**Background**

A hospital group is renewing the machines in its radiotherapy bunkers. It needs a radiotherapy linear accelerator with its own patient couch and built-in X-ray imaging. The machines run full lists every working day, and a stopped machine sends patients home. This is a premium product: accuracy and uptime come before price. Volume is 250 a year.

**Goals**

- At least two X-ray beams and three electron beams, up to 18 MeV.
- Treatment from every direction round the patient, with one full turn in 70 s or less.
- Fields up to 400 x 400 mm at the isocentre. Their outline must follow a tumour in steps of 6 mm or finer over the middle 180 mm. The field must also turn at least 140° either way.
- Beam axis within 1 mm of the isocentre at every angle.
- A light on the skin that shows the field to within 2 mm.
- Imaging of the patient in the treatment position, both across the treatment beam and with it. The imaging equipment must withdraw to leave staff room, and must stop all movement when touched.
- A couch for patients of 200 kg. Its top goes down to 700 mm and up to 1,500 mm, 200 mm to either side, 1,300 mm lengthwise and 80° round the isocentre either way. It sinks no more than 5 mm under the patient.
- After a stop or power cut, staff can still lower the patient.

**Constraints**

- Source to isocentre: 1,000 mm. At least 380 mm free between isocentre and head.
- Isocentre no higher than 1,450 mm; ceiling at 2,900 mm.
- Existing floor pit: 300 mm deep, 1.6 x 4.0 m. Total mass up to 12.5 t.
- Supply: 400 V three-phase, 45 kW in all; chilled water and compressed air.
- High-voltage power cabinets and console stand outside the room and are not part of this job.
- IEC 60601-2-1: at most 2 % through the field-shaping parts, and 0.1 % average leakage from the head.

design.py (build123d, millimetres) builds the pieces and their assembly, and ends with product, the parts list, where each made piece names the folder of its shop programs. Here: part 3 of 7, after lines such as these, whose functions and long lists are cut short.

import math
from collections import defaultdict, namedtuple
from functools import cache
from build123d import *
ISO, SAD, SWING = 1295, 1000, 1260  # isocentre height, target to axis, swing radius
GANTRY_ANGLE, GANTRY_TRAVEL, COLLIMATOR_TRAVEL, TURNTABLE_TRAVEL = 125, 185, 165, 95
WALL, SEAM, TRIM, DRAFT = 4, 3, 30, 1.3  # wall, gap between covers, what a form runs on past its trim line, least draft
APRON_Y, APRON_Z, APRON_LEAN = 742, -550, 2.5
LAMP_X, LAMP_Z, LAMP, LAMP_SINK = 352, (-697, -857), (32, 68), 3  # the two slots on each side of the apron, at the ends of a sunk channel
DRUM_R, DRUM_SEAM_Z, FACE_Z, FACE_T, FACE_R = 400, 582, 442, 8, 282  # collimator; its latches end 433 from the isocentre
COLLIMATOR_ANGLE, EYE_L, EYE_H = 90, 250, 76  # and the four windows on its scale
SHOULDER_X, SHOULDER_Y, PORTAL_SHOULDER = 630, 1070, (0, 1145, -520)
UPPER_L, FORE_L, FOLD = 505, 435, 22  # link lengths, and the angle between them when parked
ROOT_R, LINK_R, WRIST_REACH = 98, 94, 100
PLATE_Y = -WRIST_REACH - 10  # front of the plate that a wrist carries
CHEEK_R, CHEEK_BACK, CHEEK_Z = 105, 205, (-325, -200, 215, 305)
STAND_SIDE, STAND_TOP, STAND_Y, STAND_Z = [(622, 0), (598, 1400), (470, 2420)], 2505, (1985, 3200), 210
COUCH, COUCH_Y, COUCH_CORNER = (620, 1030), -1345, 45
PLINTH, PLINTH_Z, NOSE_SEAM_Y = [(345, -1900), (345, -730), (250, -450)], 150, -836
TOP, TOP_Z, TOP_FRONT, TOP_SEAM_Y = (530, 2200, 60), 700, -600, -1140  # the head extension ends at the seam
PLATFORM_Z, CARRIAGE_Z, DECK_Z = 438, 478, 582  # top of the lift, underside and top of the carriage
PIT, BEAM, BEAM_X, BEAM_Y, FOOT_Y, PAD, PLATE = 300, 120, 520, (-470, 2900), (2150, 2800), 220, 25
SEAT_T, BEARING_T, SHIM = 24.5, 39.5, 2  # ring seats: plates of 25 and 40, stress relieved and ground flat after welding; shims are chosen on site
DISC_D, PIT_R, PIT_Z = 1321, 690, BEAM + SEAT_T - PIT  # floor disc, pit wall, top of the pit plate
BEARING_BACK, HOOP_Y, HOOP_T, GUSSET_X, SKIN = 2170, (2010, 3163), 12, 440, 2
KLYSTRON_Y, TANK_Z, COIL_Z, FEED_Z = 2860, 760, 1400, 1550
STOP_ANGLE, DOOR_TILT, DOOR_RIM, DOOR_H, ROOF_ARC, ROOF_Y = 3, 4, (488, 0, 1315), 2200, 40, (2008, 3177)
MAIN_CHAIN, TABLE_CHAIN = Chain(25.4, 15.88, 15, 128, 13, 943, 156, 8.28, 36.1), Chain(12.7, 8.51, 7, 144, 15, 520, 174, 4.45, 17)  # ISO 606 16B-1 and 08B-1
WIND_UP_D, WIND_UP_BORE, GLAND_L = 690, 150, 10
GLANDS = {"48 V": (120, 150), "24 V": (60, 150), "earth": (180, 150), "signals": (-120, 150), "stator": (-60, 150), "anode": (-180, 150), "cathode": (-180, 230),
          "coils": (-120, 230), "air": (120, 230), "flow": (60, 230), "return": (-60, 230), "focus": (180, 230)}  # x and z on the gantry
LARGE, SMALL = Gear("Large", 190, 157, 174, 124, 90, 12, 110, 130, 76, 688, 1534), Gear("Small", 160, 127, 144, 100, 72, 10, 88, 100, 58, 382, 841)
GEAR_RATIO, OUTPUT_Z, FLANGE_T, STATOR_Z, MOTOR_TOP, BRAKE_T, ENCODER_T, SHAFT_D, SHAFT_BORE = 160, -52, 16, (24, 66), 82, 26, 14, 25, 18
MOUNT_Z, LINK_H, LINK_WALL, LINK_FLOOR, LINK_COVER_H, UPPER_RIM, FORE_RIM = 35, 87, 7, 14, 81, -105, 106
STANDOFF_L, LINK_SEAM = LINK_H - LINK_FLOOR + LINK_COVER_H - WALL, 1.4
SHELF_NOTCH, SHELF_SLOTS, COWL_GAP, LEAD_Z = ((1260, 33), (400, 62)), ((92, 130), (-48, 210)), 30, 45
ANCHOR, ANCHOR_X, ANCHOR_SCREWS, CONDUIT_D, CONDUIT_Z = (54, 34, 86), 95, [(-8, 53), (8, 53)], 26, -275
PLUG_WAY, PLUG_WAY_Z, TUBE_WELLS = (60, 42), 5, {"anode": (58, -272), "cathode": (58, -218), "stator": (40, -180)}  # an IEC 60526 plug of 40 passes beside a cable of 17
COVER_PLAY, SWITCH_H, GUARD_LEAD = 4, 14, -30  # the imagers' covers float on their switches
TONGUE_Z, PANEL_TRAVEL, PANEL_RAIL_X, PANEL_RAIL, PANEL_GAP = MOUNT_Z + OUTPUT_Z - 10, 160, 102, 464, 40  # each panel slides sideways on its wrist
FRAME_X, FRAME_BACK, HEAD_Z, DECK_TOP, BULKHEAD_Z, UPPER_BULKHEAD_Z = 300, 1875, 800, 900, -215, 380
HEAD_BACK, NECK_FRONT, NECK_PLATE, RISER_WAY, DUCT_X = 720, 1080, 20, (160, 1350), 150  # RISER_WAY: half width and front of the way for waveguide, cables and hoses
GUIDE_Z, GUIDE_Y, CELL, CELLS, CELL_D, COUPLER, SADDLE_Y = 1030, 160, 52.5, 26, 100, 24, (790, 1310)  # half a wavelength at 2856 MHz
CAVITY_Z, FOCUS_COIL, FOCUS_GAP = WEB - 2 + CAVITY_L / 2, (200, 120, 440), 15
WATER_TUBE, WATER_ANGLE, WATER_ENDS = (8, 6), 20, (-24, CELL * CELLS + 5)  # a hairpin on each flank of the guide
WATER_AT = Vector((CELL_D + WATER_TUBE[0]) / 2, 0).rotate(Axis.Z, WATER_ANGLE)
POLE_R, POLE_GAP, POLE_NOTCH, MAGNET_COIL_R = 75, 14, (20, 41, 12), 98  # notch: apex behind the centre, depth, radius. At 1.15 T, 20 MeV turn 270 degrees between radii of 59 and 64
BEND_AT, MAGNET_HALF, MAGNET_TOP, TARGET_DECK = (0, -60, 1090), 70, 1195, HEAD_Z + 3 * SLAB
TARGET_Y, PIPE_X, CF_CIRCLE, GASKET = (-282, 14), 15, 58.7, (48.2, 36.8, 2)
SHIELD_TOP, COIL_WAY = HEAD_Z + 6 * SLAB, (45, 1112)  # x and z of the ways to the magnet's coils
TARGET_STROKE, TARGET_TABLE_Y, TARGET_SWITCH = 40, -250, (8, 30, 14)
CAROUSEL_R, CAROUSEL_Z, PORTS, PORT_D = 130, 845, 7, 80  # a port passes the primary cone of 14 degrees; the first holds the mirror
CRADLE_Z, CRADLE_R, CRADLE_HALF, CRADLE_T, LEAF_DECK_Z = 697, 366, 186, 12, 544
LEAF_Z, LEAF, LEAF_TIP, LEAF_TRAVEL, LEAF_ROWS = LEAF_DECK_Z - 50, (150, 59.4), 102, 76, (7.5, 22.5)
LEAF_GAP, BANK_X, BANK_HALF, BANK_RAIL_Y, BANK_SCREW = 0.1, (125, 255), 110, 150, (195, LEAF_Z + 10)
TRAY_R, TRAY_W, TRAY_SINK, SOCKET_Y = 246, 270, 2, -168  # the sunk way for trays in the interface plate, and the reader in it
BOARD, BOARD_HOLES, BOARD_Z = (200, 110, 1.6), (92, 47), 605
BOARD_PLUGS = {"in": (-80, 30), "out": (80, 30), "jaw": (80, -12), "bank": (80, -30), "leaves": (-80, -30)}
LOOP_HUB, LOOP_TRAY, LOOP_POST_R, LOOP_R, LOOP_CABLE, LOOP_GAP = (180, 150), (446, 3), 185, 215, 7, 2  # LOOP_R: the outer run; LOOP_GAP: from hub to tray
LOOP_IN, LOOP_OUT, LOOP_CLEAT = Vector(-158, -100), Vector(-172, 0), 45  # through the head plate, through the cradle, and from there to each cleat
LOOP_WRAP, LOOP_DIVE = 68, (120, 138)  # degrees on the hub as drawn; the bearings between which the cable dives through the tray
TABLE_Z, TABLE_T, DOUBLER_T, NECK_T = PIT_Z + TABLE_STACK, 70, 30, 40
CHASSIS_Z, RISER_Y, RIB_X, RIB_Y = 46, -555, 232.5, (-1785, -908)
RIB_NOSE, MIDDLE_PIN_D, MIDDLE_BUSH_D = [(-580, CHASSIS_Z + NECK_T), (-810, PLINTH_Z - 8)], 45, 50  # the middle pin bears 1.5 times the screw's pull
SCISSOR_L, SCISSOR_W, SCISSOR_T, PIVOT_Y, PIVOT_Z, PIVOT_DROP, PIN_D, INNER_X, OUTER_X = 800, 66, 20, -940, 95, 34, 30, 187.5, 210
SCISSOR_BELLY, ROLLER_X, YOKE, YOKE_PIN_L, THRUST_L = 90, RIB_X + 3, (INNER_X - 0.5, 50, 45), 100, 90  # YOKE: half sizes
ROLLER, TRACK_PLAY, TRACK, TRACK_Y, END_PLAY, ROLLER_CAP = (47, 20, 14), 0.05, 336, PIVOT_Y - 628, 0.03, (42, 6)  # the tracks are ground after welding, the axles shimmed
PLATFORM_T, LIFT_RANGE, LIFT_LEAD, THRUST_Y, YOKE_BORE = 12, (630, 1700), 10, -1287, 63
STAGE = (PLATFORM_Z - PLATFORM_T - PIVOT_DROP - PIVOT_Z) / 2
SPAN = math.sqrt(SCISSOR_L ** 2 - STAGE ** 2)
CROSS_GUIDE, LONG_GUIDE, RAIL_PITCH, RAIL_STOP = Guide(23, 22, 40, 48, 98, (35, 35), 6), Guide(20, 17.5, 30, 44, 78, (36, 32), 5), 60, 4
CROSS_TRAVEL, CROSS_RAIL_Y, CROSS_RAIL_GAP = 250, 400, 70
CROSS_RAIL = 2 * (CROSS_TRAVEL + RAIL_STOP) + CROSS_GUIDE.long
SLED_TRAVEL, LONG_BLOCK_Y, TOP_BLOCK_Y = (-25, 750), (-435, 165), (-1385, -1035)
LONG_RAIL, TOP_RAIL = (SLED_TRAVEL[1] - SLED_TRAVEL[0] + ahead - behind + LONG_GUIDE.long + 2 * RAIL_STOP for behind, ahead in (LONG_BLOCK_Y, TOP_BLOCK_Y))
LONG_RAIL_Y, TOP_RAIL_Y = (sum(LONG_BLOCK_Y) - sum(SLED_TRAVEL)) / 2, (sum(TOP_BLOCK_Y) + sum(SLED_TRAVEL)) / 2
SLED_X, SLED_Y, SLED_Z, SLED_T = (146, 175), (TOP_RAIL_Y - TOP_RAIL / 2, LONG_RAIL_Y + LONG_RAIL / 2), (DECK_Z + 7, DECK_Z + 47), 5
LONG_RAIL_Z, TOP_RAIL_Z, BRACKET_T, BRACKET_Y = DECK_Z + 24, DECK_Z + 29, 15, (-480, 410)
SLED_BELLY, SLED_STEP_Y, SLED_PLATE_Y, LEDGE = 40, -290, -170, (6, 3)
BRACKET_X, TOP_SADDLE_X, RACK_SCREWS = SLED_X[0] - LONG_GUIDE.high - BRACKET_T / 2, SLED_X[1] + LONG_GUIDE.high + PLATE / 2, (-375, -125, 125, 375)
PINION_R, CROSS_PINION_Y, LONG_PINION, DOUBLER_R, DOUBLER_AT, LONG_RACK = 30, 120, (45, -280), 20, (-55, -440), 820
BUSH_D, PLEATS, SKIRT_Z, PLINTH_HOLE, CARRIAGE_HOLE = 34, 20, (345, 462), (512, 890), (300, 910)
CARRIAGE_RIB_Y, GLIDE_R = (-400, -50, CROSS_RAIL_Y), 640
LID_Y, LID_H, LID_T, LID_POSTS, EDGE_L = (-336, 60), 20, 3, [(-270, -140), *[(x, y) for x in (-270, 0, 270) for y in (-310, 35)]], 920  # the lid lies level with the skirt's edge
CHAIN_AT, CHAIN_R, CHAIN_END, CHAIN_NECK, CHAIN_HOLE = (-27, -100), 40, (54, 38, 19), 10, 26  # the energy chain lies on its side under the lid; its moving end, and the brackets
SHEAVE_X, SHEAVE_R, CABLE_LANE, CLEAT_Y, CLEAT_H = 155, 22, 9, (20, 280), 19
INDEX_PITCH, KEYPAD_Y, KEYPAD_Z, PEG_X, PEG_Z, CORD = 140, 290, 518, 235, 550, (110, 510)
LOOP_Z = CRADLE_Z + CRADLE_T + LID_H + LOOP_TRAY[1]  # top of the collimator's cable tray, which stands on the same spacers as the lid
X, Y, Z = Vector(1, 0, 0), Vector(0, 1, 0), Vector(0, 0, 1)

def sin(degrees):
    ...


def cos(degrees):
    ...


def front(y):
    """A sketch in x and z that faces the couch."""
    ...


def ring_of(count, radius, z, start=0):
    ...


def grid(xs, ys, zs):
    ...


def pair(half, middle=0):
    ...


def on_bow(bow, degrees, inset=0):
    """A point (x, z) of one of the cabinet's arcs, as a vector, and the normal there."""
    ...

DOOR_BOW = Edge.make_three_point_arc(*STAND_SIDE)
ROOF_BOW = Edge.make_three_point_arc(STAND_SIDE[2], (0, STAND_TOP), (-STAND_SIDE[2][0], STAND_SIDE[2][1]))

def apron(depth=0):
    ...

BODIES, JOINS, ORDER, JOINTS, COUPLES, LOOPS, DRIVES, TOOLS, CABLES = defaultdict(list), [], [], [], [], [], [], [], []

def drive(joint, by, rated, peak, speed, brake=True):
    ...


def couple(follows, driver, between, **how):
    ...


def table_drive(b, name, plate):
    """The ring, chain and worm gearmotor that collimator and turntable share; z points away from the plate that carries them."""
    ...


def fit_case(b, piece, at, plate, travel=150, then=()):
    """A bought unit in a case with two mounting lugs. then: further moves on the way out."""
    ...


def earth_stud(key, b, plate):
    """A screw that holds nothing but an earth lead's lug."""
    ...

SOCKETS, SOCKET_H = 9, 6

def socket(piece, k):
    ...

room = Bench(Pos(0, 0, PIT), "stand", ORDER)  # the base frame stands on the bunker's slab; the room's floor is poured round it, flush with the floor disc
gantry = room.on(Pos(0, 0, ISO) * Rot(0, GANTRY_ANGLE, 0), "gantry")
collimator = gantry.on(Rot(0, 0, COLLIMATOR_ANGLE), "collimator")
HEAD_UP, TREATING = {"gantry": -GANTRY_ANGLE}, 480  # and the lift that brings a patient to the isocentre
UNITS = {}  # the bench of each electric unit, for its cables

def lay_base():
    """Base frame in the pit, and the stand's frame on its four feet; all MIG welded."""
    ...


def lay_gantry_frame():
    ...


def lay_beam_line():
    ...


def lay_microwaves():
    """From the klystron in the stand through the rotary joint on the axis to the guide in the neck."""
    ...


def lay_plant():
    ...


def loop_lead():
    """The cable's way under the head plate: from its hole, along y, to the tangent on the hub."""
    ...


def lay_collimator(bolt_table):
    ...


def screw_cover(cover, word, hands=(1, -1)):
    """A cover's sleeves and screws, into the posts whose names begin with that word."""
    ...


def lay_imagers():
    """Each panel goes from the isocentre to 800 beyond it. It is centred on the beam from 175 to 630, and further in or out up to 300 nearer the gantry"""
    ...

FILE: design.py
def lay_last_covers():
    b = gantry
    keel = b.aside()
    cover = keel.put("Counterweight cover")
    for x in pair(LAMP_X):
        keel.put("Sensor window", apron(LAMP_SINK + WALL + 3).location * Pos(x, sum(LAMP_Z) / 2 - APRON_Z), Y, 700, glue=cover)
    b.bring("counterweight cover", keel, -Y, 700)
    screw_cover(cover, "Keel")
    for hand, piece, shelf in ((1, "Right shoulder housing", "Shoulder shelf-1"), (-1, "Left shoulder housing", "Shoulder shelf-2")):
        base = b.on(Pos(hand * SHOULDER_X, SHOULDER_Y, 0))
        housing = base.put(piece, way=[Y * 105, X * (4 * hand), Y * 110, X * (700 * hand)])
        base.screw("Button", 6, 16, grid((-15 * hand, 35 * hand), [CHEEK_BACK], [MOUNT_Z - PLATE / 2]), Y, housing, shelf)
    base, _, _, wrist = UNITS["tube"]
    for seat, into in ((base.on(Pos(0, -CHEEK_R, CONDUIT_Z) * Rot(0, 0, 180)), "Left shoulder housing-1"), (wrist.on(Pos(ANCHOR_X, -WRIST_REACH, CONDUIT_Z)), "Tube plate-1")):
        seat.steps = ORDER
        if "housing" in into:  # its wall is too thin for a thread
            for x, z in ANCHOR_SCREWS:
                seat.hole(into, (x, 0, z), Y, 6, 8, "clear")
            into = seat.step([seat.copy("Thread insert", Plane((x, 0, z), z_dir=Y).location, press=into) for x, z in ANCHOR_SCREWS], Y, 12)
        seat.screw("Button", 5, 12, [(x, 3, z) for x, z in ANCHOR_SCREWS], Y, seat.put("Conduit anchor", way=[Y * 8, Z * -120]), into)
    screw_cover(b.put("Head hood", travel=500), "Hood")
    for hand, piece in ((1, "Right rear cover"), (-1, "Left rear cover")):
        screw_cover(b.put(piece, way=[X * 600 * hand, Z * -2700]), "Rear", [hand])
    edge = lambda z: on_bow(DOOR_BOW, math.degrees(math.asin((z - DOOR_BOW.arc_center.Y) / DOOR_BOW.radius)), 30)[0].X
    for hand in (1, -1):
        panel = room.put("Stand front", Pos(0, HOOP_Y[0] - SKIN / 2, 0) * Rot(0, 0, 90 - 90 * hand), X * hand, 700)
        room.screw("Button", 6, 16, [(hand * edge(z), HOOP_Y[0] - SKIN, z) for z in (300, 1300, 2300)], -Y, panel, "Stand hoop-1")
    room.screw("Button", 6, 16, [(hand * edge(z), HOOP_Y[1] + HOOP_T + SKIN, z) for hand in (1, -1) for z in (300, 1300, 2300)], Y, room.put("Stand back", way=Y), "Stand hoop-2")
    roof, hoops = room.put("Stand roof"), ["Stand hoop-1", "Stand hoop-2"]
    for degrees in (73, 107):
        at, out = on_bow(ROOF_BOW, degrees, WALL - SKIN)
        room.screw("Button", 6, 16, [at + Y * (y + HOOP_T / 2) for y in HOOP_Y], out, roof, hoops)
    for hand in (1, -1):
        flank = room.on(Pos(0, sum(STAND_Y) / 2, 0) * Rot(0, 0, 90 - 90 * hand) * Pos(0, -sum(STAND_Y) / 2, 0))
        leaf = flank.aside()
        door = leaf.put("Stand door")
        at, out = on_bow(DOOR_BOW, STOP_ANGLE)
        stop = UNITS[f"stand stop {hand}"] = leaf.on(Plane(at + Y * sum(STAND_Y) / 2, x_dir=Y, z_dir=out).location)
        panel = stop.put("Stop panel")
        stop.put("Stop button", Pos(0, 0, 14), press=panel)  # its ring nut holds it
        stop.screw("Button", 5, 12, grid(pair(70), [0], [-WALL]), -Z, door, panel)
        flank.bring(f"door {door}", leaf, X)
        for degrees in (-0.5, 4, 8.5):
            at, out = on_bow(DOOR_BOW, degrees)
            flank.screw("Button", 6, 16, [at + Y * (y + HOOP_T / 2) for y in HOOP_Y], out, door, hoops[::hand])


def lay_turntable():
    room.joint("turntable", "hinge", (0, 0, PIT_Z + 20), Z, pair(TURNTABLE_TRAVEL), after=HEAD_UP)
    bolt_table = table_drive(room.on(Pos(0, 0, PIT_Z)), "turntable", "Pit plate-1")
    b = room.on(body="turntable")
    arm = b.aside()
    plate = arm.put("Turntable plate")
    table = arm.put("Turntable doubler", weld=plate)  # welded all round, and along the cables' way
    b.bring("turntable arm", arm)
    bolt_table(b.on(Pos(0, 0, PIT_Z)), [table, plate], TABLE_T)
    seats = [*ring_of(4, 190, 1)[:3], *grid(pair(170), [-400], [1])]
    spacers = b.step([b.copy("Disc spacer", Pos(x, y, TABLE_Z + TABLE_T)) for x, y, _ in seats])
    lid = b.aside()
    disc = lid.put("Floor disc")
    rim = ring_of(8, GLIDE_R, 1, -90)[1:]
    lid.screw("Sunk", 8, 30, rim, Z, disc, lid.step([lid.copy("Disc glide", Pos(x, y, -9)) for x, y, _ in rim], -Z))
    b.bring("floor disc", lid)
    for at, spacer in zip(seats, spacers):
        b.screw("Sunk", 8, 30, [at], Z, [disc, spacer], table)


def lay_lift():
    b, table = room.on(body="turntable"), "Turntable plate-1"
    riser = b.put("Couch riser")
    frame = b.aside()
    chassis = frame.put("Couch chassis")
    ribs = [frame.put("Chassis rib", Pos(x, 0, 0), weld=chassis) for x in pair(RIB_X + 10)]
    necks = [frame.put("Neck block", Pos(0, 0, CHASSIS_Z + NECK_T / 2) * Rot(0, turn, 0), weld=[chassis, rib]) for turn, rib in zip((180, 0), ribs)]
    thrust = frame.put("Thrust plate", weld=chassis)
    for hand, rib in zip((-1, 1), ribs):
        frame.put("Pivot bush", Plane((hand * RIB_X, PIVOT_Y, PIVOT_Z), z_dir=X * -hand).location, X * -hand, 40, press=rib)
    b.bring("couch chassis", frame)
    for x, neck in zip(pair(115), necks):
        b.screw("Cap", 16, 160, grid(pair(45, x), pair(36, RISER_Y - 4), [CHASSIS_Z + NECK_T]), Z, [neck, chassis, riser, "Turntable doubler-1"], table)
    axis = UNITS["lift"] = b.on(Plane((0, THRUST_Y, PIVOT_Z), x_dir=X, z_dir=Y).location)
    bearing, race = axis.step([axis.copy("Thrust bearing"), axis.copy("Thrust bearing race", body="lift screw")], -Y)
    slope = math.degrees(math.asin(STAGE / SCISSOR_L))
    node = lambda along, up: Vector(0, PIVOT_Y - SPAN * along, PIVOT_Z + STAGE * up)
    trolley = b.on(Pos(node(1, 0)), "lift trolley")
    yoke = trolley.put("Lift yoke", way=-Y)
    screw, nut = b.step([axis.copy("Lift screw", body="lift screw", press=race), trolley.copy("Lift nut")], -Y, 700)
    trolley.screw("Cap", 8, 25, [(hand * 39 * cos(a), -YOKE[1] - 14, 39 * sin(a)) for hand in (1, -1) for a in (-45, -15, 15, 45)], -Y, nut, yoke)  # DIN 69051 flange
    axis.put("Lift lock nut", travel=40, body="lift screw")  # it carries the screw's pull: 76 kN with a patient of 200 kg and the couch right down
    case, shaft = axis.step([axis.copy("Lift gearmotor", Pos(0, 0, THRUST_L)), axis.copy("Lift gearmotor shaft", Pos(0, 0, THRUST_L), "lift screw")], Z, 60)  # its hollow shaft is a keyed slip fit on the screw's end
    axis.screw("Cap", 8, THRUST_L + 30, grid(pair(38), pair(38), [THRUST_L + 10]), Z, [case, bearing], thrust, then=[Z * 240])
    UNITS["lift amplifier"] = fit_case(b, "Servo amplifier", Pos(120, -1100, CHASSIS_Z) * Rot(0, 0, 90), chassis)
    UNITS["battery"] = fit_case(b, "Lowering battery", Pos(-115, -1090, CHASSIS_Z) * Rot(0, 0, -90), chassis)
    UNITS["shunt"] = fit_case(b, "Shunt regulator", Pos(122, -1230, CHASSIS_Z), chassis)
    earth_stud("couch", b.on(Pos(-50, -870, CHASSIS_Z)), chassis)
    outers = []

    def lock(tier, k):
        """Set screws at the fraction k of a tier's outer arms."""
        outer, lean, arms = outers[tier]
        out, length, d = Y if k == 1 else Z, 16, MIDDLE_PIN_D if k == 0.5 else PIN_D  # at the upper end they go in lengthwise
        for x, arm in zip(pair(OUTER_X + 10), arms):
            outer.on(Pos(x, 0, 0) * lean).screw("Set", 8, length, [Y * SCISSOR_L * k + out * (d / 2 + length)], out, [], arm)

    def thread(bench, piece, at, out, sheave=True, x=OUTER_X, way=-1):
        """An axle, through the shims that lie on a face at x and look that way, and through the cables' sheave; these come in from out."""
        if piece != "Middle axle":  # its bushes have thicker flanges
            bench.step([bench.copy("Pivot shim", Plane(at + X * hand * x, z_dir=X * hand * way).location) for hand in (-1, 1)], out)
        sheaves = [bench.put("Cable sheave", Plane(at + X * SHEAVE_X, z_dir=X).location, out)] if sheave else []
        bench.put(piece, Pos(at), X, 520, press=sheaves)

    def axle(tier, k):
        if k == tier:
            thread(outers[tier][0], "Long axle", node(0, 0), Z, True, OUTER_X + SCISSOR_T, 1)
        else:
            thread(outers[tier][0], "Middle axle" if k == 0.5 else "Short axle", node(k, tier + k), -Y if k == 1 else Y, k == 1)
        lock(tier, k)

    def ends(bench):
        return [bench.on(Plane(X * hand * ROLLER_X, z_dir=X * hand).location) for hand in (-1, 1)]

    def scissors(tier, word):
        inner, outer = b.on(body=word + " inner scissor").aside(), b.on(body=word + " outer scissor")
        lean = Pos(node(1, tier)) * Rot(slope, 0, 0)
        tie = inner.put("Scissor tie", lean * Pos(0, 570, 0))
        for hand in (-1, 1):
            arm = inner.put("Inner scissor arm", Pos(hand * (INNER_X + 10), 0, 0) * lean, X * hand, weld=tie)
            inner.step([inner.copy("Middle bush" if k == 0.5 else "Pivot bush", Plane(node(1 - k, tier + k) + X * hand * (INNER_X + 20), z_dir=X * hand).location, press=arm) for k in (0, 0.5, 1)], X * hand, 40)
        b.bring(word + " inner scissor", inner)
        lean = Pos(node(0, tier)) * Rot(0, 0, 180) * Rot(slope, 0, 0)
        outers.append((outer, lean, [outer.put("Outer scissor arm", Pos(x, 0, 0) * lean) for x in pair(OUTER_X + 10)]))
        axle(tier, 0)
        axle(tier, 0.5)

    scissors(0, "lower")
    for end in ends(trolley):
        pin = end.put("Yoke pin")
        end.put("Track roller", press=pin)  # only its inner ring is pressed on: the two rings are one piece here
        seat = end.on(Pos(0, 0, ROLLER[2]))
        seat.screw("Sunk", 6, 16, [(0, 0, ROLLER_CAP[1])], Z, seat.put("Roller cap", travel=30), pin)
    trolley.screw("Set", 8, 16, grid(pair(YOKE[0] - 25), [0], [PIN_D / 2 + 16]), Z, [], yoke, sink=YOKE[2] - PIN_D / 2 - 16)
    scissors(1, "upper")
    axle(0, 1)
    corners = lambda z: grid(pair(278), pair(380, COUCH_Y), [z])
    stands = b.screw("Standoff", 6, 12, corners(CHASSIS_Z), Z, [], chassis, piece="Plinth standoff")
    plinth = b.put("Couch plinth", travel=500)
    b.screw("Sunk", 6, 16, corners(PLINTH_Z), Z, plinth, stands)
    front_pair = lambda z: grid(pair(278), [NOSE_SEAM_Y + 18], [z])
    stands = b.screw("Standoff", 6, 12, front_pair(CHASSIS_Z), Z, [], chassis, piece="Plinth standoff")
    b.screw("Sunk", 6, 16, front_pair(PLINTH_Z), Z, b.put("Plinth nose"), stands)
    top = room.on(body="platform")
    frame = top.aside()
    platform = frame.put("Lift platform", Pos(0, COUCH_Y, 0))
    ribs = [frame.put("Platform rib", Pos(x, 0, 0), -Z, weld=platform) for x in pair(RIB_X + 10)]
    for y in CLEAT_Y:
        seat = frame.on(Pos(SHEAVE_X, COUCH_Y + y, PLATFORM_Z - PLATFORM_T) * Rot(180, 0, 0))
        seat.screw("Sunk", 4, 30, grid(pair(22), [0], [CLEAT_H]), Z, seat.put("Cable cleat"), platform)
    top.bring("lift platform", frame)
    top.step([top.copy("Axle spacer", Plane(node(0, 2) + X * hand * OUTER_X, z_dir=X * hand).location) for hand in (-1, 1)], Y)
    thread(top, "Long axle", node(0, 2), Y)
    top.screw("Set", 8, 16, [node(0, 2) + Vector(x, PIN_D / 2 + 16, 0) for x in pair(RIB_X + 10)], Y, [], ribs, then=[Y * 40])
    for end in ends(outers[1][0].on(Pos(node(1, 2)))):  # one cap draws the pin's shoulder tight against the arm, the other holds the roller
        pin = end.put("Roller pin")
        end.put("Track roller", press=pin)
        for seat in (end.on(Pos(0, 0, OUTER_X - ROLLER_X + 1) * Rot(180, 0, 0)), end.on(Pos(0, 0, ROLLER[2]))):
            seat.screw("Sunk", 6, 16, [(0, 0, ROLLER_CAP[1])], Z, seat.put("Roller cap", travel=30), pin)
    b.joint("couch lift", "slide", node(0, 2), Z, [z - TOP_Z for z in LIFT_RANGE], "platform")
    b.joint("lift trolley", "slide", node(1, 0), Y, (-8, 320))
    axis.joint("lift screw", "hinge")
    for on, moves, at in (("turntable", "lower outer", node(0, 0)), ("lower outer scissor", "lower inner", node(0.5, 0.5)),
                          ("lower outer scissor", "upper inner", node(1, 1)), ("lower inner scissor", "upper outer", node(0, 1))):
        room.on(body=on).joint(moves + " scissor", "hinge", at, X)
    LOOPS.extend({"between": list(bodies), "at": room.point(at), "axis": list(X)} for *bodies, at in (
        ("lower inner scissor", "lift trolley", node(1, 0)), ("upper inner scissor", "upper outer scissor", node(0.5, 1.5)), ("upper inner scissor", "platform", node(0, 2))))
    LOOPS.append({"between": ["platform", "upper outer scissor"], "at": room.point(node(1, 2)), "axis": list(X), "type": "slot", "along": list(Y)})
    couple("lift screw", "lift trolley", (screw, nut), ratio=-360 / LIFT_LEAD, unit=True)
    drive("couch lift", (case, shaft), 5500, 8500, 25)  # 144 N m on a lead of 10, with the scissors at their flattest; the speed is the mean of the stroke


def runners(b, guide, rail, length, plate, spots, body):
    """A profile rail along x, screwed to a plate at z = 0, with its blocks."""
    bar, *blocks = b.step([b.copy(rail), *[b.copy(rail.replace("rail", "runner"), Pos(x, 0, 0), body) for x in spots]], Z, 100)
    count = int(length / 2 + 15) // RAIL_PITCH
    holes = [(k + 0.5) * RAIL_PITCH for k in range(-count, count)]
    covered = [x for x in holes if any(abs(x - spot) <= guide.long / 2 + 5 for spot in spots)]
    for xs in ([x for x in holes if x not in covered], covered):
        b.screw("Cap", guide.screw, 20, grid(xs, [0], [guide.rail_h / 2]), Z, bar, plate, sink=guide.rail_h / 2)
    b.steps[-1]["aside"] = {runner: b.way(X * math.copysign(guide.long + 15, -sum(spots))) for runner in blocks}  # the blocks are run off the last holes
    return [(b.on(Pos(x, 0, guide.high), body), runner) for x, runner in zip(spots, blocks)]


def bolt_runners(blocks, guide, kind, plate, thickness, length):
    for face, runner in blocks:
        face.screw(kind, guide.screw, length, grid(pair(guide.holes[0] / 2), pair(guide.holes[1] / 2), [thickness]), Z, plate, runner)


def lay_sled(carriage, lid, deck, fixed_rack):
    """Sled and top, built upside down, with the carriage's lid on them. An idler on the sled rolls between a rack on the deck and one under the top."""
    b = carriage.on(body="couch sled").aside()
    top, fixed, half_way = b.on(body="couch top"), b.on(body="carriage"), sum(SLED_TRAVEL) / 2
    plate, bars, brackets, saddles = b.put("Sled plate"), {}, [], []
    for hand, word in ((-1, "Left"), (1, "Right")):
        bar = b.put(word + " sled bar", way=-Z, weld=plate)
        face = lambda x, y, z, out: b.on(Plane((hand * x, y, z), x_dir=Y, z_dir=X * hand * out).location)
        seats = {"Long": face(SLED_X[0], LONG_RAIL_Y, LONG_RAIL_Z, -1), "Top": face(SLED_X[1], TOP_RAIL_Y, TOP_RAIL_Z, 1)}
        for seat, x in zip(seats.values(), ((TOP_RAIL - LONG_RAIL) / 2, 0)):  # stitch welded against a gauge bar: they take the patient's weight off the rail's screws
            seat.step([seat.copy("Rail ledge", Pos(x, y), weld=bar) for y in pair((LONG_GUIDE.rail_w + LEDGE[0]) / 2)], Z, 30)
        bars[hand] = bar, seats
    for hand, (bar, seats) in bars.items():
        blocks = runners(seats["Long"], LONG_GUIDE, "Long rail", LONG_RAIL, bar, [y - LONG_RAIL_Y for y in LONG_BLOCK_Y], fixed.body)
        brackets.append(fixed.put("Runner bracket", Pos(hand * BRACKET_X, 0, 0), -Z))
        bolt_runners(blocks, LONG_GUIDE, "Sunk", brackets[-1], BRACKET_T, 20)
        blocks = runners(seats["Top"], LONG_GUIDE, "Top rail", TOP_RAIL, bar, [y - TOP_RAIL_Y for y in TOP_BLOCK_Y], top.body)
        saddles.append(top.put("Top saddle", Pos(hand * TOP_SADDLE_X, 0, 0), X * hand))
        bolt_runners(blocks, LONG_GUIDE, "Cap", saddles[-1], PLATE, 30)
    rack = b.on(Pos(LONG_PINION[0] + PINION_R + 10, LONG_PINION[1] - half_way, SLED_Z[1]) * Rot(0, 180, 90))
    rack.screw("Sunk", 6, 20, grid(RACK_SCREWS, [0], [-SLED_T]), -Z, plate, rack.put("Long rack"))
    axle = b.on(Pos(*DOUBLER_AT, SLED_Z[1]))
    stud, idler = axle.step([axle.copy("Doubler stud"), axle.copy("Doubler pinion", body="couch doubler")], -Z)
    axle.screw("Sunk", 6, 20, [(0, 0, SLED_T)], Z, plate, stud)
    bed = top.aside()
    slab = bed.put("Couch top", Pos(0, -COUCH_Y, 0))
    for way in (1, -1):
        edge = bed.on(Pos(way * TOP[0] / 2, TOP_SEAM_Y - COUCH_Y, TOP_Z - 13) * Rot(0, 0, 90 - 90 * way))
        edge.screw("Button", 4, 10, grid([2], pair(40), [0]), X, edge.put("Extension strap", way=X), slab)
    top_rack = doubler_rack(bed.on(Pos(DOUBLER_AT[0] + DOUBLER_R + 10, DOUBLER_AT[1] - half_way, TOP_Z - TOP[2]) * Rot(0, 180, 90)), slab)
    b.bring("top and rack", bed)
    for x, saddle in zip(pair(TOP_SADDLE_X), saddles):
        top.screw("Sunk", 8, 70, [(x, y, SLED_Z[0]) for at in TOP_BLOCK_Y for y in pair(38, at)], -Z, saddle, slab)
    fixed.bring("carriage lid", lid, -Z)
    for x, bracket in zip(pair(BRACKET_X), brackets):
        fixed.screw("Cap", 6, 25, grid([x], (-468, -435, -370, -200, -20, 165, 360), [DECK_Z - 12]), -Z, deck, bracket)
    carriage.bring("couch top", b)
    axle.joint("couch doubler", "hinge")
    b.joint("couch top", "slide", (0, sum(TOP_BLOCK_Y) / 2, TOP_RAIL_Z), Y, SLED_TRAVEL)
    couple("couch doubler", "couch longitudinal", (idler, fixed_rack), ratio=math.degrees(1 / DOUBLER_R), unit=True)
    couple("couch top", "couch doubler", (top_rack, idler), ratio=math.radians(DOUBLER_R), unit=True)
    return slab


def doubler_rack(b, plate):
    rack = b.put("Doubler rack")
    b.screw("Cap", 6, 25, grid(RACK_SCREWS, [0], [16]), Z, rack, plate, sink=9)
    return rack


def slide_drive(b, name, plate, rack, speed, turn):
    """A worm gearmotor behind a plate of 12, with its pinion in front; turn: from +y to the rack."""
    case, shaft = b.step([b.copy("Slide gearmotor"), b.copy("Slide gearmotor shaft", body=name + " pinion")], -Z, 80)
    b.screw("Button", 6, 16, grid(pair(50), pair(30), [-6]), -Z, case, plate)
    pinion = b.put(rack.replace("rack-1", "pinion"), Pos(0, 0, 32), travel=40, body=name + " pinion", press=shaft)
    nip = b.on(Rot(0, 0, turn))
    nip.step([nip.copy("Guard buffer", Pos(x, 0, 12)) for x in pair(44)], Z, 50)
    nip.screw("Sunk", 6, 45, grid(pair(44), [0], [46]), Z, nip.put("Pinion guard", Pos(0, 0, 26), travel=50), plate)
    b.joint(name + " pinion", "hinge")
    couple(name + " pinion", name, (pinion, rack), ratio=math.degrees(1 / PINION_R), unit=True)
    drive(name, (case, shaft), 400, 800, speed)  # 12 N m on a pinion of 60
    UNITS[name] = b


def lay_couch():
    b = room.on(Pos(0, COUCH_Y, 0), "platform")
    carriage, platform = b.on(body="carriage"), "Lift platform-1"
    b.joint("couch lateral", "slide", (0, 0, PLATFORM_Z + 20), X, pair(CROSS_TRAVEL), "carriage")
    carriage.joint("couch longitudinal", "slide", (0, sum(LONG_BLOCK_Y) / 2, LONG_RAIL_Z), Y, SLED_TRAVEL, "couch sled", after=HEAD_UP | {"couch lift": TREATING})  # the top goes twice as far
    b.put("Bellows", way="opened", body="turntable", glue=["Couch plinth-1", platform])  # it peels off: only its hook tape is glued
    skirts = [b.put("Platform skirt", Rot(0, 0, turn), Y * cos(turn), 600) for turn in (0, 180)]
    for hand in (1, -1):
        flank, z = b.on(Rot(0, 0, 90 - 90 * hand)), PLATFORM_Z - PLATFORM_T / 2
        flap = flank.put("Side flap", way=X)
        for y, skirt in zip((435, -435), skirts[::hand]):
            hinge = flank.put("Flap hinge", Pos(COUCH[0] / 2 + 3, y, z), X)
            flank.screw("Button", 5, 16, grid([COUCH[0] / 2 + 6], pair(9, y), [z]), X, [hinge, flap, skirt], platform)
    blocks = [runners(b.on(Pos(0, y, PLATFORM_Z)), CROSS_GUIDE, "Cross rail", CROSS_RAIL, platform, [0], "carriage")[0]
              for end in pair(CROSS_RAIL_Y) for y in pair(CROSS_RAIL_GAP / 2, end)]  # together 2400 N m, against 530 from a patient on the top's edge
    rack = b.put("Cross rack", Pos(0, CROSS_PINION_Y + PINION_R + 10, PLATFORM_Z))
    b.screw("Cap", 6, 20, grid((-240, -80, 80, 240), [CROSS_PINION_Y + PINION_R + 10], [PLATFORM_Z + 11]), Z, rack, platform, sink=9)
    fixed_end, moving_end = b.on(Pos(*CHAIN_AT, PLATFORM_Z) * Pos(0, -2 * CHAIN_R)), carriage.on(Pos(*CHAIN_AT, PLATFORM_Z))
    UNITS["energy chain"] = fixed_end, moving_end
    fixed_end.screw("Sunk", 4, 30, grid([0], pair(13), [CHAIN_END[2] - 0.3]), Z, fixed_end.put("Chain bracket", Pos(0, 0, CHAIN_END[2]) * Rot(180, 0, 0)), platform)
    driver = moving_end.put("Chain bracket")
    b.step([b.copy("Lid spacer", Pos(x, y, PLATFORM_Z)) for x, y in LID_POSTS])
    b.screw("Sunk", 4, 30, [(x, y, PLATFORM_Z + LID_H + LID_T) for x, y in LID_POSTS], Z, b.put("Platform lid", Pos(0, 0, PLATFORM_Z + LID_H)), platform)
    frame = carriage.aside()
    floor = frame.put("Carriage floor")
    webs = [frame.put("Carriage web", Pos(x, 0, 0), weld=floor) for x in pair(280)]
    frame.put("Carriage rib", Pos(0, CARRIAGE_RIB_Y[2], 0), weld=floor)
    slide_drive(frame.on(Pos(0, CROSS_PINION_Y, CARRIAGE_Z + 12) * Rot(0, 180, 0)), "couch lateral", floor, rack, 40, 0)
    UNITS["carriage amplifier"] = fit_case(frame, "Servo amplifier", Pos(-103, 60, CARRIAGE_Z + 12) * Rot(0, 0, 90), floor)
    UNITS["terminals"] = fit_case(frame, "Terminal box", Pos(-103, 210, CARRIAGE_Z + 12) * Rot(0, 0, 90), floor)
    carriage.bring("carriage frame", frame)
    bolt_runners(blocks, CROSS_GUIDE, "Cap", floor, 12, 20)
    moving_end.screw("Cap", 4, 20, grid(pair(21), [0], [CARRIAGE_Z + 12 - PLATFORM_Z]), Z, floor, driver)

    lid = carriage.aside()
    cover = lid.put("Carriage cover")
    for hand in (1, -1):
        pad = UNITS[f"keypad {hand}"] = lid.on(Plane((hand * COUCH[0] / 2, KEYPAD_Y, KEYPAD_Z), x_dir=Y, z_dir=(hand, 0, sin(DRAFT))).location)
        keypad = pad.put("Couch keypad")
        pad.put("Stop button", Pos(-145, 0, 14), press=keypad)  # its ring nut holds it
        pad.screw("Button", 5, 12, grid(pair(100), [0], [-WALL]), -Z, cover, keypad)
        rim = lid.on(Rot(0, 0, 90 - 90 * hand) * Pos(COUCH[0] / 2, 0, KEYPAD_Z) * Rot(0, -DRAFT, 0) * Pos(0, 0, SKIRT_Z[1] + 4 - KEYPAD_Z))
        rim.put("Safety edge", way=-Z, travel=30, glue=cover)  # where the cover crosses the skirt; the slide stops within 2
    rear = Pos(0, -COUCH[1] / 2, KEYPAD_Z) * Rot(-DRAFT, 0, 0) * Pos(0, 0, PEG_Z - KEYPAD_Z)
    pegs = lid.step([lid.copy("Pendant peg", rear * Pos(x, 0, 0)) for x in pair(PEG_X)], -Y)
    lid.step([lid.copy("Cord grommet", rear * front(0).location * Pos(x, CORD[1] - PEG_Z), press=cover) for x in pair(CORD[0])], -Y, 30)
    lid.on(rear).screw("Button", 5, 16, grid(pair(PEG_X), [WALL], [0]), Y, cover, pegs)
    ribbed = lid.aside()
    deck = ribbed.put("Carriage deck")
    ribbed.step([ribbed.copy("Carriage rib", Pos(0, y, 0), weld=deck) for y in CARRIAGE_RIB_Y[:2]], -Z)
    lid.bring("carriage deck", ribbed, -Z)
    lid.screw("Button", 5, 12, grid(pair(280), pair(300), [DECK_Z + WALL]), Z, cover, deck)
    slide_drive(lid.on(Pos(*LONG_PINION, DECK_Z - 12)), "couch longitudinal", deck, "Long rack-1", 40, -90)
    slab = lay_sled(carriage, lid, deck, doubler_rack(lid.on(Pos(DOUBLER_AT[0] - DOUBLER_R - 10, DOUBLER_AT[1] + sum(SLED_TRAVEL) / 2, DECK_Z) * Rot(0, 0, 90)), deck))
    for x, web in zip(pair(280), webs):
        seats = grid([x], (-450, -415, -150, 150, 440), [DECK_Z])
        carriage.screw("Button", 8, 25, seats, Z, deck, web)
        for at in seats:  # their heads pass the cover, and bear on metal
            carriage.hole(cover, Vector(at) + Z * WALL, Z, 16, 2 * WALL, "clear")
    for x, peg in zip(pair(PEG_X), pegs):
        carriage.on(rear).put("Pendant", Pos(x, 0, 0), [Z * 6, Y * -80], rests=peg)
    TOOLS.append({"on": slab, "at": room.point((0, TOP_FRONT - 900, TOP_Z)), "payload_kg": 200})


lay_base()
lay_turntable()
lay_gantry_frame()
bolt_collimator = table_drive(gantry.on(Pos(0, 0, HEAD_Z - SEAT_T) * Rot(0, 180, 0)), "collimator", "Head plate-1")
lay_plant()
lay_beam_line()
lay_microwaves()
lay_imagers()
lay_collimator(bolt_collimator)
lay_last_covers()
lay_lift()
lay_couch()


# ---------------------------------------------------------------- Cables and hoses; but for the conduits and the pendants' cords
HOSE, AIR, POWER, SIGNAL, EARTH, STOP = "#2a5fa8 rubber", "#7fc4e8 plastic", "#d06a18 rubber", "grey rubber", "#7fb520 rubber", "red rubber"


def cable(d, *ways, finish="black rubber", bend=None):
    """A cable along the corners of its way, each rounded with a radius of a good three diameters."""
    corners = [corner for way in ways for corner in way]
    legs = [b - a for (_, a), (_, b) in zip(corners, corners[1:])]
    wants = [0, *[(bend or 3.5 * d) * math.tan(math.radians(a.get_angle(b)) / 2) for a, b in zip(legs, legs[1:])], 0]
    share = [min(1, leg.length / (a + b + 1e-9)) for leg, a, b in zip(legs, wants, wants[1:])]
    points = [(*corners[0], legs[0])]
    for k, (body, at) in enumerate(corners[1:-1], 1):
        back = wants[k] * min(share[k - 1], share[k])
        points += [(body, at - legs[k - 1].normalized() * back, legs[k - 1]), (body, at + legs[k].normalized() * back, legs[k])]
    points.append((*corners[-1], legs[-1]))
    points = [p for p, before in zip(points, [None, *points]) if not before or (p[1] - before[1]).length > 0.5]
    CABLES.append({"d": d, "finish": finish, "through": [[body, [round(v, 4) for v in at], room.way(way.normalized())] for body, at, way in points]})


def plug(unit, k, top):
    """From a case's socket straight up to a height over its mounting face."""
    b = UNITS[unit]
    x, y, z = socket(b.case, k)
    return b.via((x, y, z + SOCKET_H), (x, y, top))


def patch(d, top, source, i, sink, k, *between, **more):
    cable(d, plug(source, i, top), *between, plug(sink, k, top)[::-1], **more)


def earth(key, top=60):
    return UNITS[key + " earth"].via((0, 0, 6), (0, 0, top))


def joint_leads(b, gear, out, hand=1):
    """Size, colour and first stretch of the leads of a joint's motor, brake and encoder."""
    starts = ((6, POWER, 0, gear.stator / 2, LEAD_Z), (4, "black rubber", 9, 50, MOTOR_TOP + BRAKE_T / 2), (4, SIGNAL, 16, 48, MOTOR_TOP + BRAKE_T + ENCODER_T / 2))
    return [(d, finish, x * hand, b.via((x * hand, math.sqrt(r * r - x * x), z), (x * hand, out, z))) for d, finish, x, r, z in starts]


def wind_up(d, line, source, sink, **more):
    """A line into its gland at the back of the wind-up, and on from its gland at the front."""
    x, z = GLANDS[line]
    y = 2330 + 14 * list(GLANDS).index(line)
    cable(d, source(y), room.via((z, y, ISO - x), (z, BEARING_BACK + GLAND_L, ISO - x)), **more)
    cable(d, gantry.via((x, FRAME_BACK - GLAND_L, z), (x, 1768, z)), sink, **more)


def from_gusset(unit, k):
    """From a socket on the right gusset, up and through its window."""
    x = GUSSET_X + PLATE + 124
    return lambda y: plug(unit, k, 124) + room.via((x - 8, y, 1250), (GUSSET_X - 50, y, 1250))

def wire_stand():
    top = 128
    x = GUSSET_X + PLATE + top
    for d, source, i, sink, k in ((10, "inlet", 0, "contactor", 8), (10, "contactor", 6, "supply", 0), (8, "inlet", 1, "control", 8), (10, "supply", 4, "fuses", 8), (10, "supply", 5, "fuses", 8),
                                  (10, "control", 0, "fuses", 0), (8, "control", 1, "relay", 0), (8, "relay", 1, "fuses", 1), (11, "fuses", 2, "stand amplifier", 8), (7, "fuses", 3, "stand amplifier", 0)):
        patch(d, top, source, i, sink, k)
    patch(6, 90, "signals", 1, "stand amplifier", 6, finish=SIGNAL)
    cable(18, plug("inlet", 8, top + 2), room.via((x + 2, 3050, 520), (300, 3050, 520)))  # pulse cable
    cable(9, plug("inlet", 2, top), room.via((x, 2270, 670), (-290, 2270, 670), (-290, 2270, 390)))  # pump
    patch(8, top, "contactor", 2, "driver", 0, room.via((x, 2300, 675), (-x, 2300, 675)))
    cable(8, plug("driver", 3, top), room.via((-570, 2400, 1250), (-300, 2400, 1250), (-300, KLYSTRON_Y, 1480), (-90, KLYSTRON_Y, 1480)), finish=SIGNAL)
    cable(8, plug("inlet", 7, top), room.via((x, KLYSTRON_Y, 1150), (200, KLYSTRON_Y, 1150)))  # solenoid
    for k, (d, finish, _, lead) in enumerate(joint_leads(UNITS["gantry"], LARGE, 110)):
        cable(d, lead, room.via((130, 2215 + 10 * k, ISO - MAIN_CHAIN.apart - 116), (130, 2215 + 10 * k, 650), (400, 2240 + 10 * k, 650), (540, 2240 + 10 * k, 650)), plug("stand amplifier", 1 + k, 75)[::-1], finish=finish)
    cable(5, UNITS["gantry"].via((32, 0, STANDOFF_L + 60), (100, 0, STANDOFF_L + 60)), room.via((100, 2300, 645), (540, 2300, 645)), plug("stand amplifier", 4, 75)[::-1], finish=SIGNAL)  # limit switch
    right, left = (UNITS[f"stand stop {hand}"].via((0, 0, 0), (0, 0, -60)) for hand in (1, -1))
    cable(5, room.via((25, BEARING_BACK - 25, ISO + 368), (130, BEARING_BACK - 25, ISO + 368), (130, 2310, ISO + 368), (380, 2310, 1250), (560, 2310, 1250)), plug("stand amplifier", 7, 95)[::-1], finish=SIGNAL)  # gantry scale
    cable(5, plug("relay", 2, 90), right[::-1], finish=STOP)
    cable(5, right, room.via((500, 2490, 1180), (-500, 2490, 1180)), left[::-1], finish=STOP)
    cable(5, left, room.via((-500, 2470, 1165), (555, 2470, 1165)), plug("signals", 3, 90)[::-1], finish=STOP)
    for source, i, sink, k in (("signals", 4, "relay", 4), ("relay", 3, "contactor", 4), ("relay", 5, "signals", 5)):  # the loop's return, the contactor's coil, the high-voltage enable
        patch(5, top - 10, source, i, sink, k, finish=STOP)
    sensed = lambda k: plug("interlock", k, 100)[::-1]
    cable(5, UNITS["gas"].via((-100, -100, 60), (-100, -460, 60)), room.via((-525, 2455, 1150), (300, 2455, 1150)), sensed(8), finish=SIGNAL)  # gas pressure
    cable(5, UNITS["monitor"].via((0, 35, 100), (0, 75, 100)), sensed(7), finish=SIGNAL)  # water flow, pressure and temperature
    cable(5, room.via((260, 2470, 630), (260, 2470, 980)), sensed(6), finish=SIGNAL)  # water level
    cable(5, UNITS["inlet"].via((26, -45, 60), (26, -45, 112)), room.via((577, 2505, 1200), (340, 2505, 1200)), sensed(5), finish=SIGNAL)  # air pressure
    cable(6, plug("signals", 8, 100), room.via((565, 2515, 1215), (340, 2515, 1215)), sensed(4), finish=STOP)  # the gantry's switches in, the high-voltage enable out
    for k, y in ((5, 2560), (6, 2620)):  # forward and reflected wave, for the frequency control
        cable(5, plug("driver", k, top - 8), room.via((-570, 2380 + 10 * k, 1250), (-300, 2380 + 10 * k, 1250), (-300, y, FEED_Z - 25), (-90, y, FEED_Z - 25)), finish=SIGNAL)
    cable(6, UNITS["gas"].via((-60, -100, 60), (-60, -900, 60)), room.via((-300, 2590, FEED_Z), (-90, 2590, FEED_Z)), finish="copper")  # SF6 for the whole waveguide
    wind_up(20, "48 V", from_gusset("fuses", 5), plug("junction", 8, 200)[:1])
    wind_up(12, "24 V", from_gusset("fuses", 4), plug("junction", 6, 200)[:1])
    wind_up(12, "signals", from_gusset("signals", 0), plug("junction", 0, 200)[:1], finish=SIGNAL)
    cable(7, UNITS["inlet"].via((-120, -45, 60), (-120, -45, 100)), earth("stand", 100)[::-1], finish=EARTH)
    wind_up(7, "earth", lambda y: earth("to gantry", 115) + room.via((580, y, 1250), (GUSSET_X - 50, y, 1250)), earth("gantry", 200)[::-1], finish=EARTH)
    for way in (room.via((190, 2400, 260), (0, 2400, 260), (-100, 2495, 315), (-200, 2495, 315)),  # tank, pump, exchanger, solenoid, klystron, circulator
                room.via((-290, 2495, 430), (-290, 2495, 610), (-290, 2280, 610), (-520, 2280, 610), (-520, 2280, 420), (-520, 2360, 420)),
                room.via((-520, 2840, 420), (-520, 3050, 420), (-520, 3050, 1000), (-190, 3050, 1000), (-142, KLYSTRON_Y + 142, 1000)),
                room.via((-142, KLYSTRON_Y + 142, 1330), (-220, 3080, 1330), (-220, 3080, 1850), (-82, KLYSTRON_Y + 82, 1850)),
                room.via((115, KLYSTRON_Y, 1900), (260, KLYSTRON_Y, 1900), (260, 2590, 1900), (45, 2590, 1900))):
        cable(18, way, finish=HOSE)
    cable(18, room.via((350, 2470, 630)), UNITS["monitor"].via((-80, 0, 90)), finish=HOSE)
    for line, hand, start in (("flow", 1, room.via((45, 2590, 1720), (230, 2590, 1720))), ("return", -1, UNITS["monitor"].via((80, 0, 90), (270, 0, 90)))):
        wind_up(18, line, lambda y: start, gantry.via((60 * hand, 1775, 470)) + UNITS["manifold"].via((250, -22 * hand, 45 - 12 * hand), (130, -22 * hand, 45 - 12 * hand)), finish=HOSE)


def rolling_loop():
    """The collimator's cable from the head plate's hole to the cradle's. Over the 330 degrees its bend rolls 228 degrees round the hub."""
    (lead, start), lift, z = loop_lead(), LOOP_CABLE / 2 + 1, LOOP_Z + LOOP_CABLE / 2 + 1
    inner, outer, bend = LOOP_HUB[0] / 2 + lift + 2, LOOP_R, start - LOOP_WRAP
    (fixed, moving), (down, under), grip = UNITS["loop cleats"], LOOP_DIVE, 8
    polar = lambda r, degrees: Vector(r * cos(degrees), r * sin(degrees))
    on_hub = [polar(inner, start - LOOP_WRAP * k / 4) + Z * z for k in range(4)]
    back = [polar((outer + inner) / 2, bend) - polar((outer - inner) / 2, bend + 30 * k) + Z * z for k in range(7)]
    in_ring = [polar(outer, down - (down + COLLIMATOR_ANGLE - bend) * k / 6) + Z * z for k in range(5, -1, -1)]
    return (gantry.on(lead).via((0, 0, grip)) + fixed.via((0, 18, grip)) + gantry.via(*on_hub, *back)
            + collimator.via(*in_ring, polar(outer, under) + Z * (CRADLE_Z + CRADLE_T + grip)) + moving.via((0, 50, grip), (0, -LOOP_CLEAT, grip)))


def wire_gantry():
    b = gantry
    patch(14, 120, "junction", 5, "right amplifier", 8)
    patch(14, 120, "junction", 1, "left amplifier", 8)
    patch(12, 150, "junction", 2, "head junction", 8, b.via((-80, 1420, 100), (-80, 1420, 555)))
    cable(6, plug("junction", 3, 100), b.via((-40, 1250, -90), (-40, 1200, 60), (-40, 1105, 60)), finish=SIGNAL)  # display
    patch(8, 120, "junction", 4, "pulser", 8)
    cable(10, plug("pulser", 0, 110), b.via((-250, 1830, -80), (-240, 1830, 280), (-140, 1830, 340), (-140, 1830, 930), (0, 1830, GUIDE_Z), (0, 1755, GUIDE_Z)), finish="white rubber")  # gun
    cable(6, plug("head junction", 7, 110), b.via((150, 1380, 515), (150, 1680, 515), (150, 1680, GUIDE_Z - 18)), finish="white rubber")  # ion pump

    def riser(unit, k, x, y, z):
        """From a case on the upper bulkhead, past the waveguide, and up through the deck."""
        top = 130 + 14 * k
        return plug(unit, k, top) + b.via(*grid([80, x] if unit == "manifold" and x < 0 else [x], [y], [UPPER_BULKHEAD_Z + PLATE + top]), (x, y, z))

    rim = lambda z: BEND_AT[1] + math.sqrt(MAGNET_COIL_R ** 2 - (z - BEND_AT[2]) ** 2)
    way, lane = COIL_WAY
    to_magnet = lambda x, end: b.via((x, 310, lane), (end, 250, lane), (end, rim(lane), lane))
    wind_up(8, "coils", from_gusset("inlet", 6), b.via((-85, 1600, 400), (-85, 1380, 535), (-85, 1380, lane)) + to_magnet(-85, 6 - way))  # the bend magnet's own current
    wind_up(12, "focus", from_gusset("inlet", 3), b.via((60, 1700, 330), (-110, 1700, 430), (-110, 1700, 545)) + plug("steering", 0, 140)[::-1])
    cable(7, plug("junction", 7, 150), b.via((-60, 1650, 330), (-125, 1650, 525)), plug("steering", 1, 120)[::-1], finish=SIGNAL)
    for k, y, up, saddle in ((7, 1385, 50, SADDLE_Y[0]), (8, 1365, 30, SADDLE_Y[1])):  # to each coil its focus current and two steering currents
        cable(9, riser("steering", k, -127, y, GUIDE_Z + up), b.via(*grid((-127, -math.sqrt(FOCUS_COIL[0] ** 2 / 4 - up ** 2)), [saddle - 70], [GUIDE_Z + up])))
    for z, finish in ((1070, HOSE), (1090, "black rubber")):  # from one magnet coil to the other
        cable(8, b.via((way, rim(z), z), (way, 60, z), (-way, 60, z), (-way, rim(z), z)), finish=finish)
    pipe = lambda hand, up: b.via(*grid([hand * WATER_AT.X], [GUIDE_Y + WATER_ENDS[1] + out for out in (50, 0)], [GUIDE_Z + up * WATER_AT.Y]))
    cable(8, pipe(1, 1)[::-1], b.via(*grid(pair(-WATER_AT.X), [GUIDE_Y + WATER_ENDS[1] + 50], [GUIDE_Z + 75])), pipe(-1, 1), finish=HOSE)
    for k, hand in enumerate((1, -1)):  # the manifold's branches, out on one side and back on the other: target, magnet, focus coils, guide
        cable(8, riser("manifold", k, 125 * hand, 1412, 1126), b.via((160 * hand, 1340, 1126), (160 * hand, -312, 1126), (PIPE_X * hand, -312, 1126)),
              b.on(body="target").via((PIPE_X * hand, -312, SAD), (PIPE_X * hand, TARGET_Y[0], SAD)), finish=HOSE)
        cable(8, riser("manifold", 2 + k, 100 * hand, 1400, lane), to_magnet(100 * hand, (way + 6) * hand), finish=HOSE)
        cable(12, riser("manifold", 4 + k, 110 * hand, 1490, 1088), b.via((62 * hand, 1400, 1088), (62 * hand, SADDLE_Y[1] - FOCUS_GAP, 1088)), finish=HOSE)
        cable(12, b.via(*grid([62 * hand], (SADDLE_Y[1] - FOCUS_GAP - FOCUS_COIL[2], SADDLE_Y[0] - FOCUS_GAP), [1088])), finish=HOSE)
        cable(8, riser("manifold", 6 + k, hand * WATER_AT.X, GUIDE_Y + WATER_ENDS[1] + 50, DECK_TOP), pipe(hand, -1), finish=HOSE)
    wind_up(6, "air", from_gusset("inlet", 5), b.via((90, 1600, 400), (140, 1365, 535), (140, 1365, 1112), (140, -352, 1112), (0, -352, 1112), (0, -352, TARGET_DECK + 34)), finish=AIR)
    cable(6, plug("head junction", 5, 130), b.via((-140, 1365, 535), (-140, 1365, 1112), (-140, -340, 1112), (0, -340, 1112), (0, -340, TARGET_DECK + 34)), finish=SIGNAL)  # target valve
    duct = lambda k, x, z: plug("head junction", k, 200) + b.via((x, 900, z), (x, 10, z))
    cable(6, duct(4, -132, 818)[:-1], b.via((-132, -16, 818), (-64, -16, 818)), finish=SIGNAL)  # ion chamber
    cable(6, duct(3, -142, 818), b.via((-100, -CAROUSEL_R, 818), (-35, -CAROUSEL_R, 818)))
    cable(6, plug("head junction", 2, 145), b.via((-143, 1450, 550), (-143, 1450, 1106), (-215, 1380, 1106), (-215, 300, 1106), (-190, 250, 1112), (-190, 110, 1125)), UNITS["lamp"].via((55, -25, 25)))  # field light
    cable(5, UNITS["lamp"].via((-55, -25, 40)), b.via((-190, -215, 1140), (-110, -304, 1140), (-33, -304, 1140), (-33, -304, 986), (-33, -175, 986), (0, -CAROUSEL_R, 986), (0, -CAROUSEL_R, TARGET_DECK + 8)))  # its fibres
    x, y, z = -25 - TARGET_SWITCH[0] / 2, TARGET_TABLE_Y - TARGET_SWITCH[1] / 2, TARGET_DECK + 22
    cable(4, plug("head junction", 0, 160), b.via((-112, 1440, 565), (-112, 1440, 1126), (-112, 330, 1126), (-134, 260, 1126), (-134, -290, 1126), (-120, -326, 1106), (x, -326, 1106), (x, -326, z), (x, y - TARGET_STROKE, z)), finish=STOP)  # target switches
    cable(4, b.via((x, y - TARGET_STROKE + TARGET_SWITCH[1], z), (x, y, z)), finish=STOP)
    cable(5, plug("head junction", 6, 100), UNITS["manifold"].via((-190, 0, 50), (-130, 0, 50)), finish=STOP)  # flow switches
    board = lambda turn, x, y, top=30: UNITS[f"board {turn}"].via((x, y, BOARD[2]), (x, y, top))
    cable(LOOP_CABLE, duct(1, -165, 820), b.via(LOOP_IN + Z * 820), rolling_loop(), collimator.via(LOOP_OUT + Z * 670, (-308, 0, 670)), board(180, *BOARD_PLUGS["in"])[::-1])
    for turn in (180, 270, 0):
        cable(7, board(turn, *BOARD_PLUGS["out"], 36), collimator.on(Rot(0, 0, turn)).via((240, 240, 635)), board((turn + 90) % 360, *BOARD_PLUGS["in"], 36)[::-1])
    for name, turn in (("lower jaw 1", 0), ("upper jaw 1", 90), ("lower jaw 2", 180), ("upper jaw 2", 270), ("leaf bank A", 0), ("leaf bank B", 180)):
        cable(4, board(turn, *BOARD_PLUGS["jaw" if "jaw" in name else "bank"], 18), UNITS[name].via((CRADLE_T + 86, 0, 0), (CRADLE_T + 70, 0, 0)), finish=POWER)
        if "bank" in name:
            cable(4, board(turn, *BOARD_PLUGS["leaves"], 58), UNITS[name + " leaves"].via((336, 0, LEAF_Z), (BANK_X[1] + 56, 0, LEAF_Z)), finish=SIGNAL)
            cable(1, UNITS[name + " leaves"].via(*[(x, 60, LEAF_Z + z) for x, z in ((BANK_X[0] - 10, 46.5), (BANK_X[1] + 52, 46.5), (BANK_X[1] + 52, 27))]), finish=SIGNAL)  # the sensor's flat cable
    cable(4, board(270, *BOARD_PLUGS["leaves"]), collimator.via((-40, -305, 472), (0, SOCKET_Y, 472), (0, SOCKET_Y, FACE_Z + FACE_T + 8)), finish=SIGNAL)  # accessory reader
    cable(8, plug("left amplifier", 5, 80), b.via((-145, 1480, 100), (-145, 1480, 800), (-60, 1500, 822), (60, 1500, 822), (80, 1340, 822), (DUCT_X, 800, 822), (DUCT_X, 660, 822), (280, 600, 854)), UNITS["collimator"].via((90, 275, -54), (32, 275, -54)), finish=POWER)  # collimator's motor


def wire_arm(name, hand, amplifier, sockets, inward, load):
    """The shoulder's leads along its shelf, and one bus cable through the hollow shafts to the forearm's amplifier and on to the load."""
    base, upper, fore, wrist = UNITS[name]
    shelf = lambda k, x: base.via((x, 103, 44 + 5 * k), (-70 * hand, 103 + 6 * k, 44 + 5 * k), (-230 * hand, 110 + 10 * k, 44 + 5 * k)) + inward(10 * k) + plug(amplifier, sockets[k], 90)[::-1]
    for k, (d, finish, x, lead) in enumerate(joint_leads(base.on(Pos(0, 0, MOUNT_Z)), LARGE, 103, hand)):
        cable(d, lead, shelf(k, x), finish=finish)
    high, own = 178, name + " amplifier"
    top = high - MOUNT_Z + 2
    cable(6, shelf(3, -10 * hand)[::-1], base.via((-10 * hand, 103, 190), (0, 0, 190), (0, 0, 150)), upper.via((0, 0, -70), (80, 35, -70), (UPPER_L - 80, 35, -70), (UPPER_L, 0, -70)),
          fore.via((0, 0, high), (80, 40, high)), plug(own, 0, top)[::-1])
    for first, at, way in ((1, 0, 1), (5, FORE_L, -1)):
        for k, (d, finish, x, lead) in enumerate(joint_leads(fore.on(Pos(at, 0, MOUNT_Z)), SMALL, 76, way)):
            cable(d, lead, fore.via((at + way * 110, 66, 110 + 12 * k)), plug(own, first + k, 77 + 12 * k)[::-1], finish=finish)
    cable(6, plug(own, 8, top), fore.via((FORE_L - 80, 40, high), (FORE_L, 0, high)), wrist.via((0, 0, -80)), load, finish=SIGNAL)
    z = LINK_COVER_H + SWITCH_H / 2
    for link, onward in ((upper, upper.via((UPPER_L - 4.4, 0, -80)) + fore.via((4.4, 0, high - 8), (80, -30, high - 8), (180, -30, high - 8))), (fore, [])):  # each paddle's two switches, in series
        b, first, second = UNITS[link.body + " guard"]
        for y in pair(2):  # out and back
            cable(1.6, b.via((min(first, second) + 11.8, y, z), (max(first, second) - 11.8, y, z)), finish=STOP)
        cable(2.5, b.via((second, -12, z), (second, GUARD_LEAD, z), (second, GUARD_LEAD, z - 40)), onward, plug(own, 4, 70)[::-1], finish=STOP)


def wire_cover(body, onward):
    """A cover's four switches in series: along one wall, across the plate in a two-core cable, and along the other."""
    seats = UNITS[body + " switches"]
    for a, b in (seats[:2], seats[2:]):
        way = math.copysign(1, (a.frame.inverse() * b.frame).position.X)
        for y in pair(2):  # out and back
            cable(1.6, a.via((12 * way, y, -14), (20 * way, y, -9)), b.via((-20 * way, y, -9), (-12 * way, y, -14)), finish=STOP)
    across, last = (1, 2) if "panel" in body else (0, 3)
    cable(2.5, seats[across].via((0, 0, -36)), seats[across + 2].via((0, 0, -36)), finish=STOP)
    cable(2.5, seats[last].via((0, 0, -36), (0, 0, -48)), onward, finish=STOP)


def wire_panel(arm):
    """From the board to the slide's motor and the flat panel. Gives the bus cable's loop from the wrist to the board."""
    b, y = UNITS[arm + " panel"], PLATE_Y - PANEL_GAP + 4
    board = lambda x, y, top=24: UNITS[arm + " board"].via((x, y, BOARD[2]), (x, y, top))
    cable(4, board(*BOARD_PLUGS["jaw"], 18), UNITS[arm + " lateral"].via((CRADLE_T + 55, 0, 50), (CRADLE_T + 55, 0, 16)), finish=POWER)
    cable(6, board(*BOARD_PLUGS["out"], PANEL_GAP - 10), finish=SIGNAL)
    wire_cover(b.body, b.via((225, PLATE_Y - SWITCH_H / 2, 228), (225, y, 130)) + board(*BOARD_PLUGS["bank"])[::-1])
    return UNITS[arm][3].via((50, -50, -80), (50, -85, -52), (50, y, -52), (50, y, -170)) + b.via((225, y, -170)) + board(*BOARD_PLUGS["in"], 26)[::-1]


def wire_imagers():
    through_side = lambda hand: lambda k: gantry.via((hand * 400, 1470 + k, 50), (hand * 200, 1470 + k, 50))
    wire_arm("detector", 1, "right amplifier", (4, 5, 6, 7), through_side(1), wire_panel("detector"))
    wire_arm("tube", -1, "left amplifier", (0, 1, 2, 3), through_side(-1), UNITS["tube"][3].via((0, -135, -80), (190, -135, -80), (190, -160, -80)))
    wire_arm("portal", 1, "right amplifier", (0, 1, 2, 3), lambda k: gantry.via((145 + k, 1390, -290), (145 + k, 1390, -100)), wire_panel("portal"))
    base, upper, fore, wrist = UNITS["tube"]
    wire_cover("tube", wrist.via((200, -135, 100), (200, -160, 100)))
    depth = ANCHOR[1] / 2
    well = lambda x: lambda y: UNITS["high voltage"].via((x, 0, 200), (x, 0, 600))
    for k, (line, d, source, z) in enumerate((("anode", 17, well(25), CONDUIT_Z - 13), ("cathode", 17, well(75), CONDUIT_Z + 6), ("stator", 8, from_gusset("inlet", 4), CONDUIT_Z + 23))):
        y, (x1, y1) = 126 + 18 * k, TUBE_WELLS[line]
        inside = base.via((240, y + 34, 50), (75, y + 30, 50), (30, y, 180), (-89, y, 180), (-89, y, -120), (0, y, z), (0, -CHEEK_R - 3, z))
        wind_up(d, line, source, through_side(-1)(60 + 22 * k)[::-1] + inside)
        cable(d, wrist.via((ANCHOR_X, 3 - WRIST_REACH, z), (ANCHOR_X, PLATE_Y - 15, z), (x1, y1, z), (x1, y1, -200 - 6 * (d > 8))))
    for z in (CONDUIT_Z + k * CONDUIT_D for k in (-1, 0, 1)):
        cable(CONDUIT_D, base.via((20, -CHEEK_R - depth, z), (-85, -CHEEK_R - depth, z)), upper.via((270, -160, z), (415, -120, z)), fore.via((95, 0, z)),
              wrist.via((20, depth - WRIST_REACH, z), (ANCHOR_X + 20, depth - WRIST_REACH, z)), finish="#d8d8d0 plastic", bend=110)
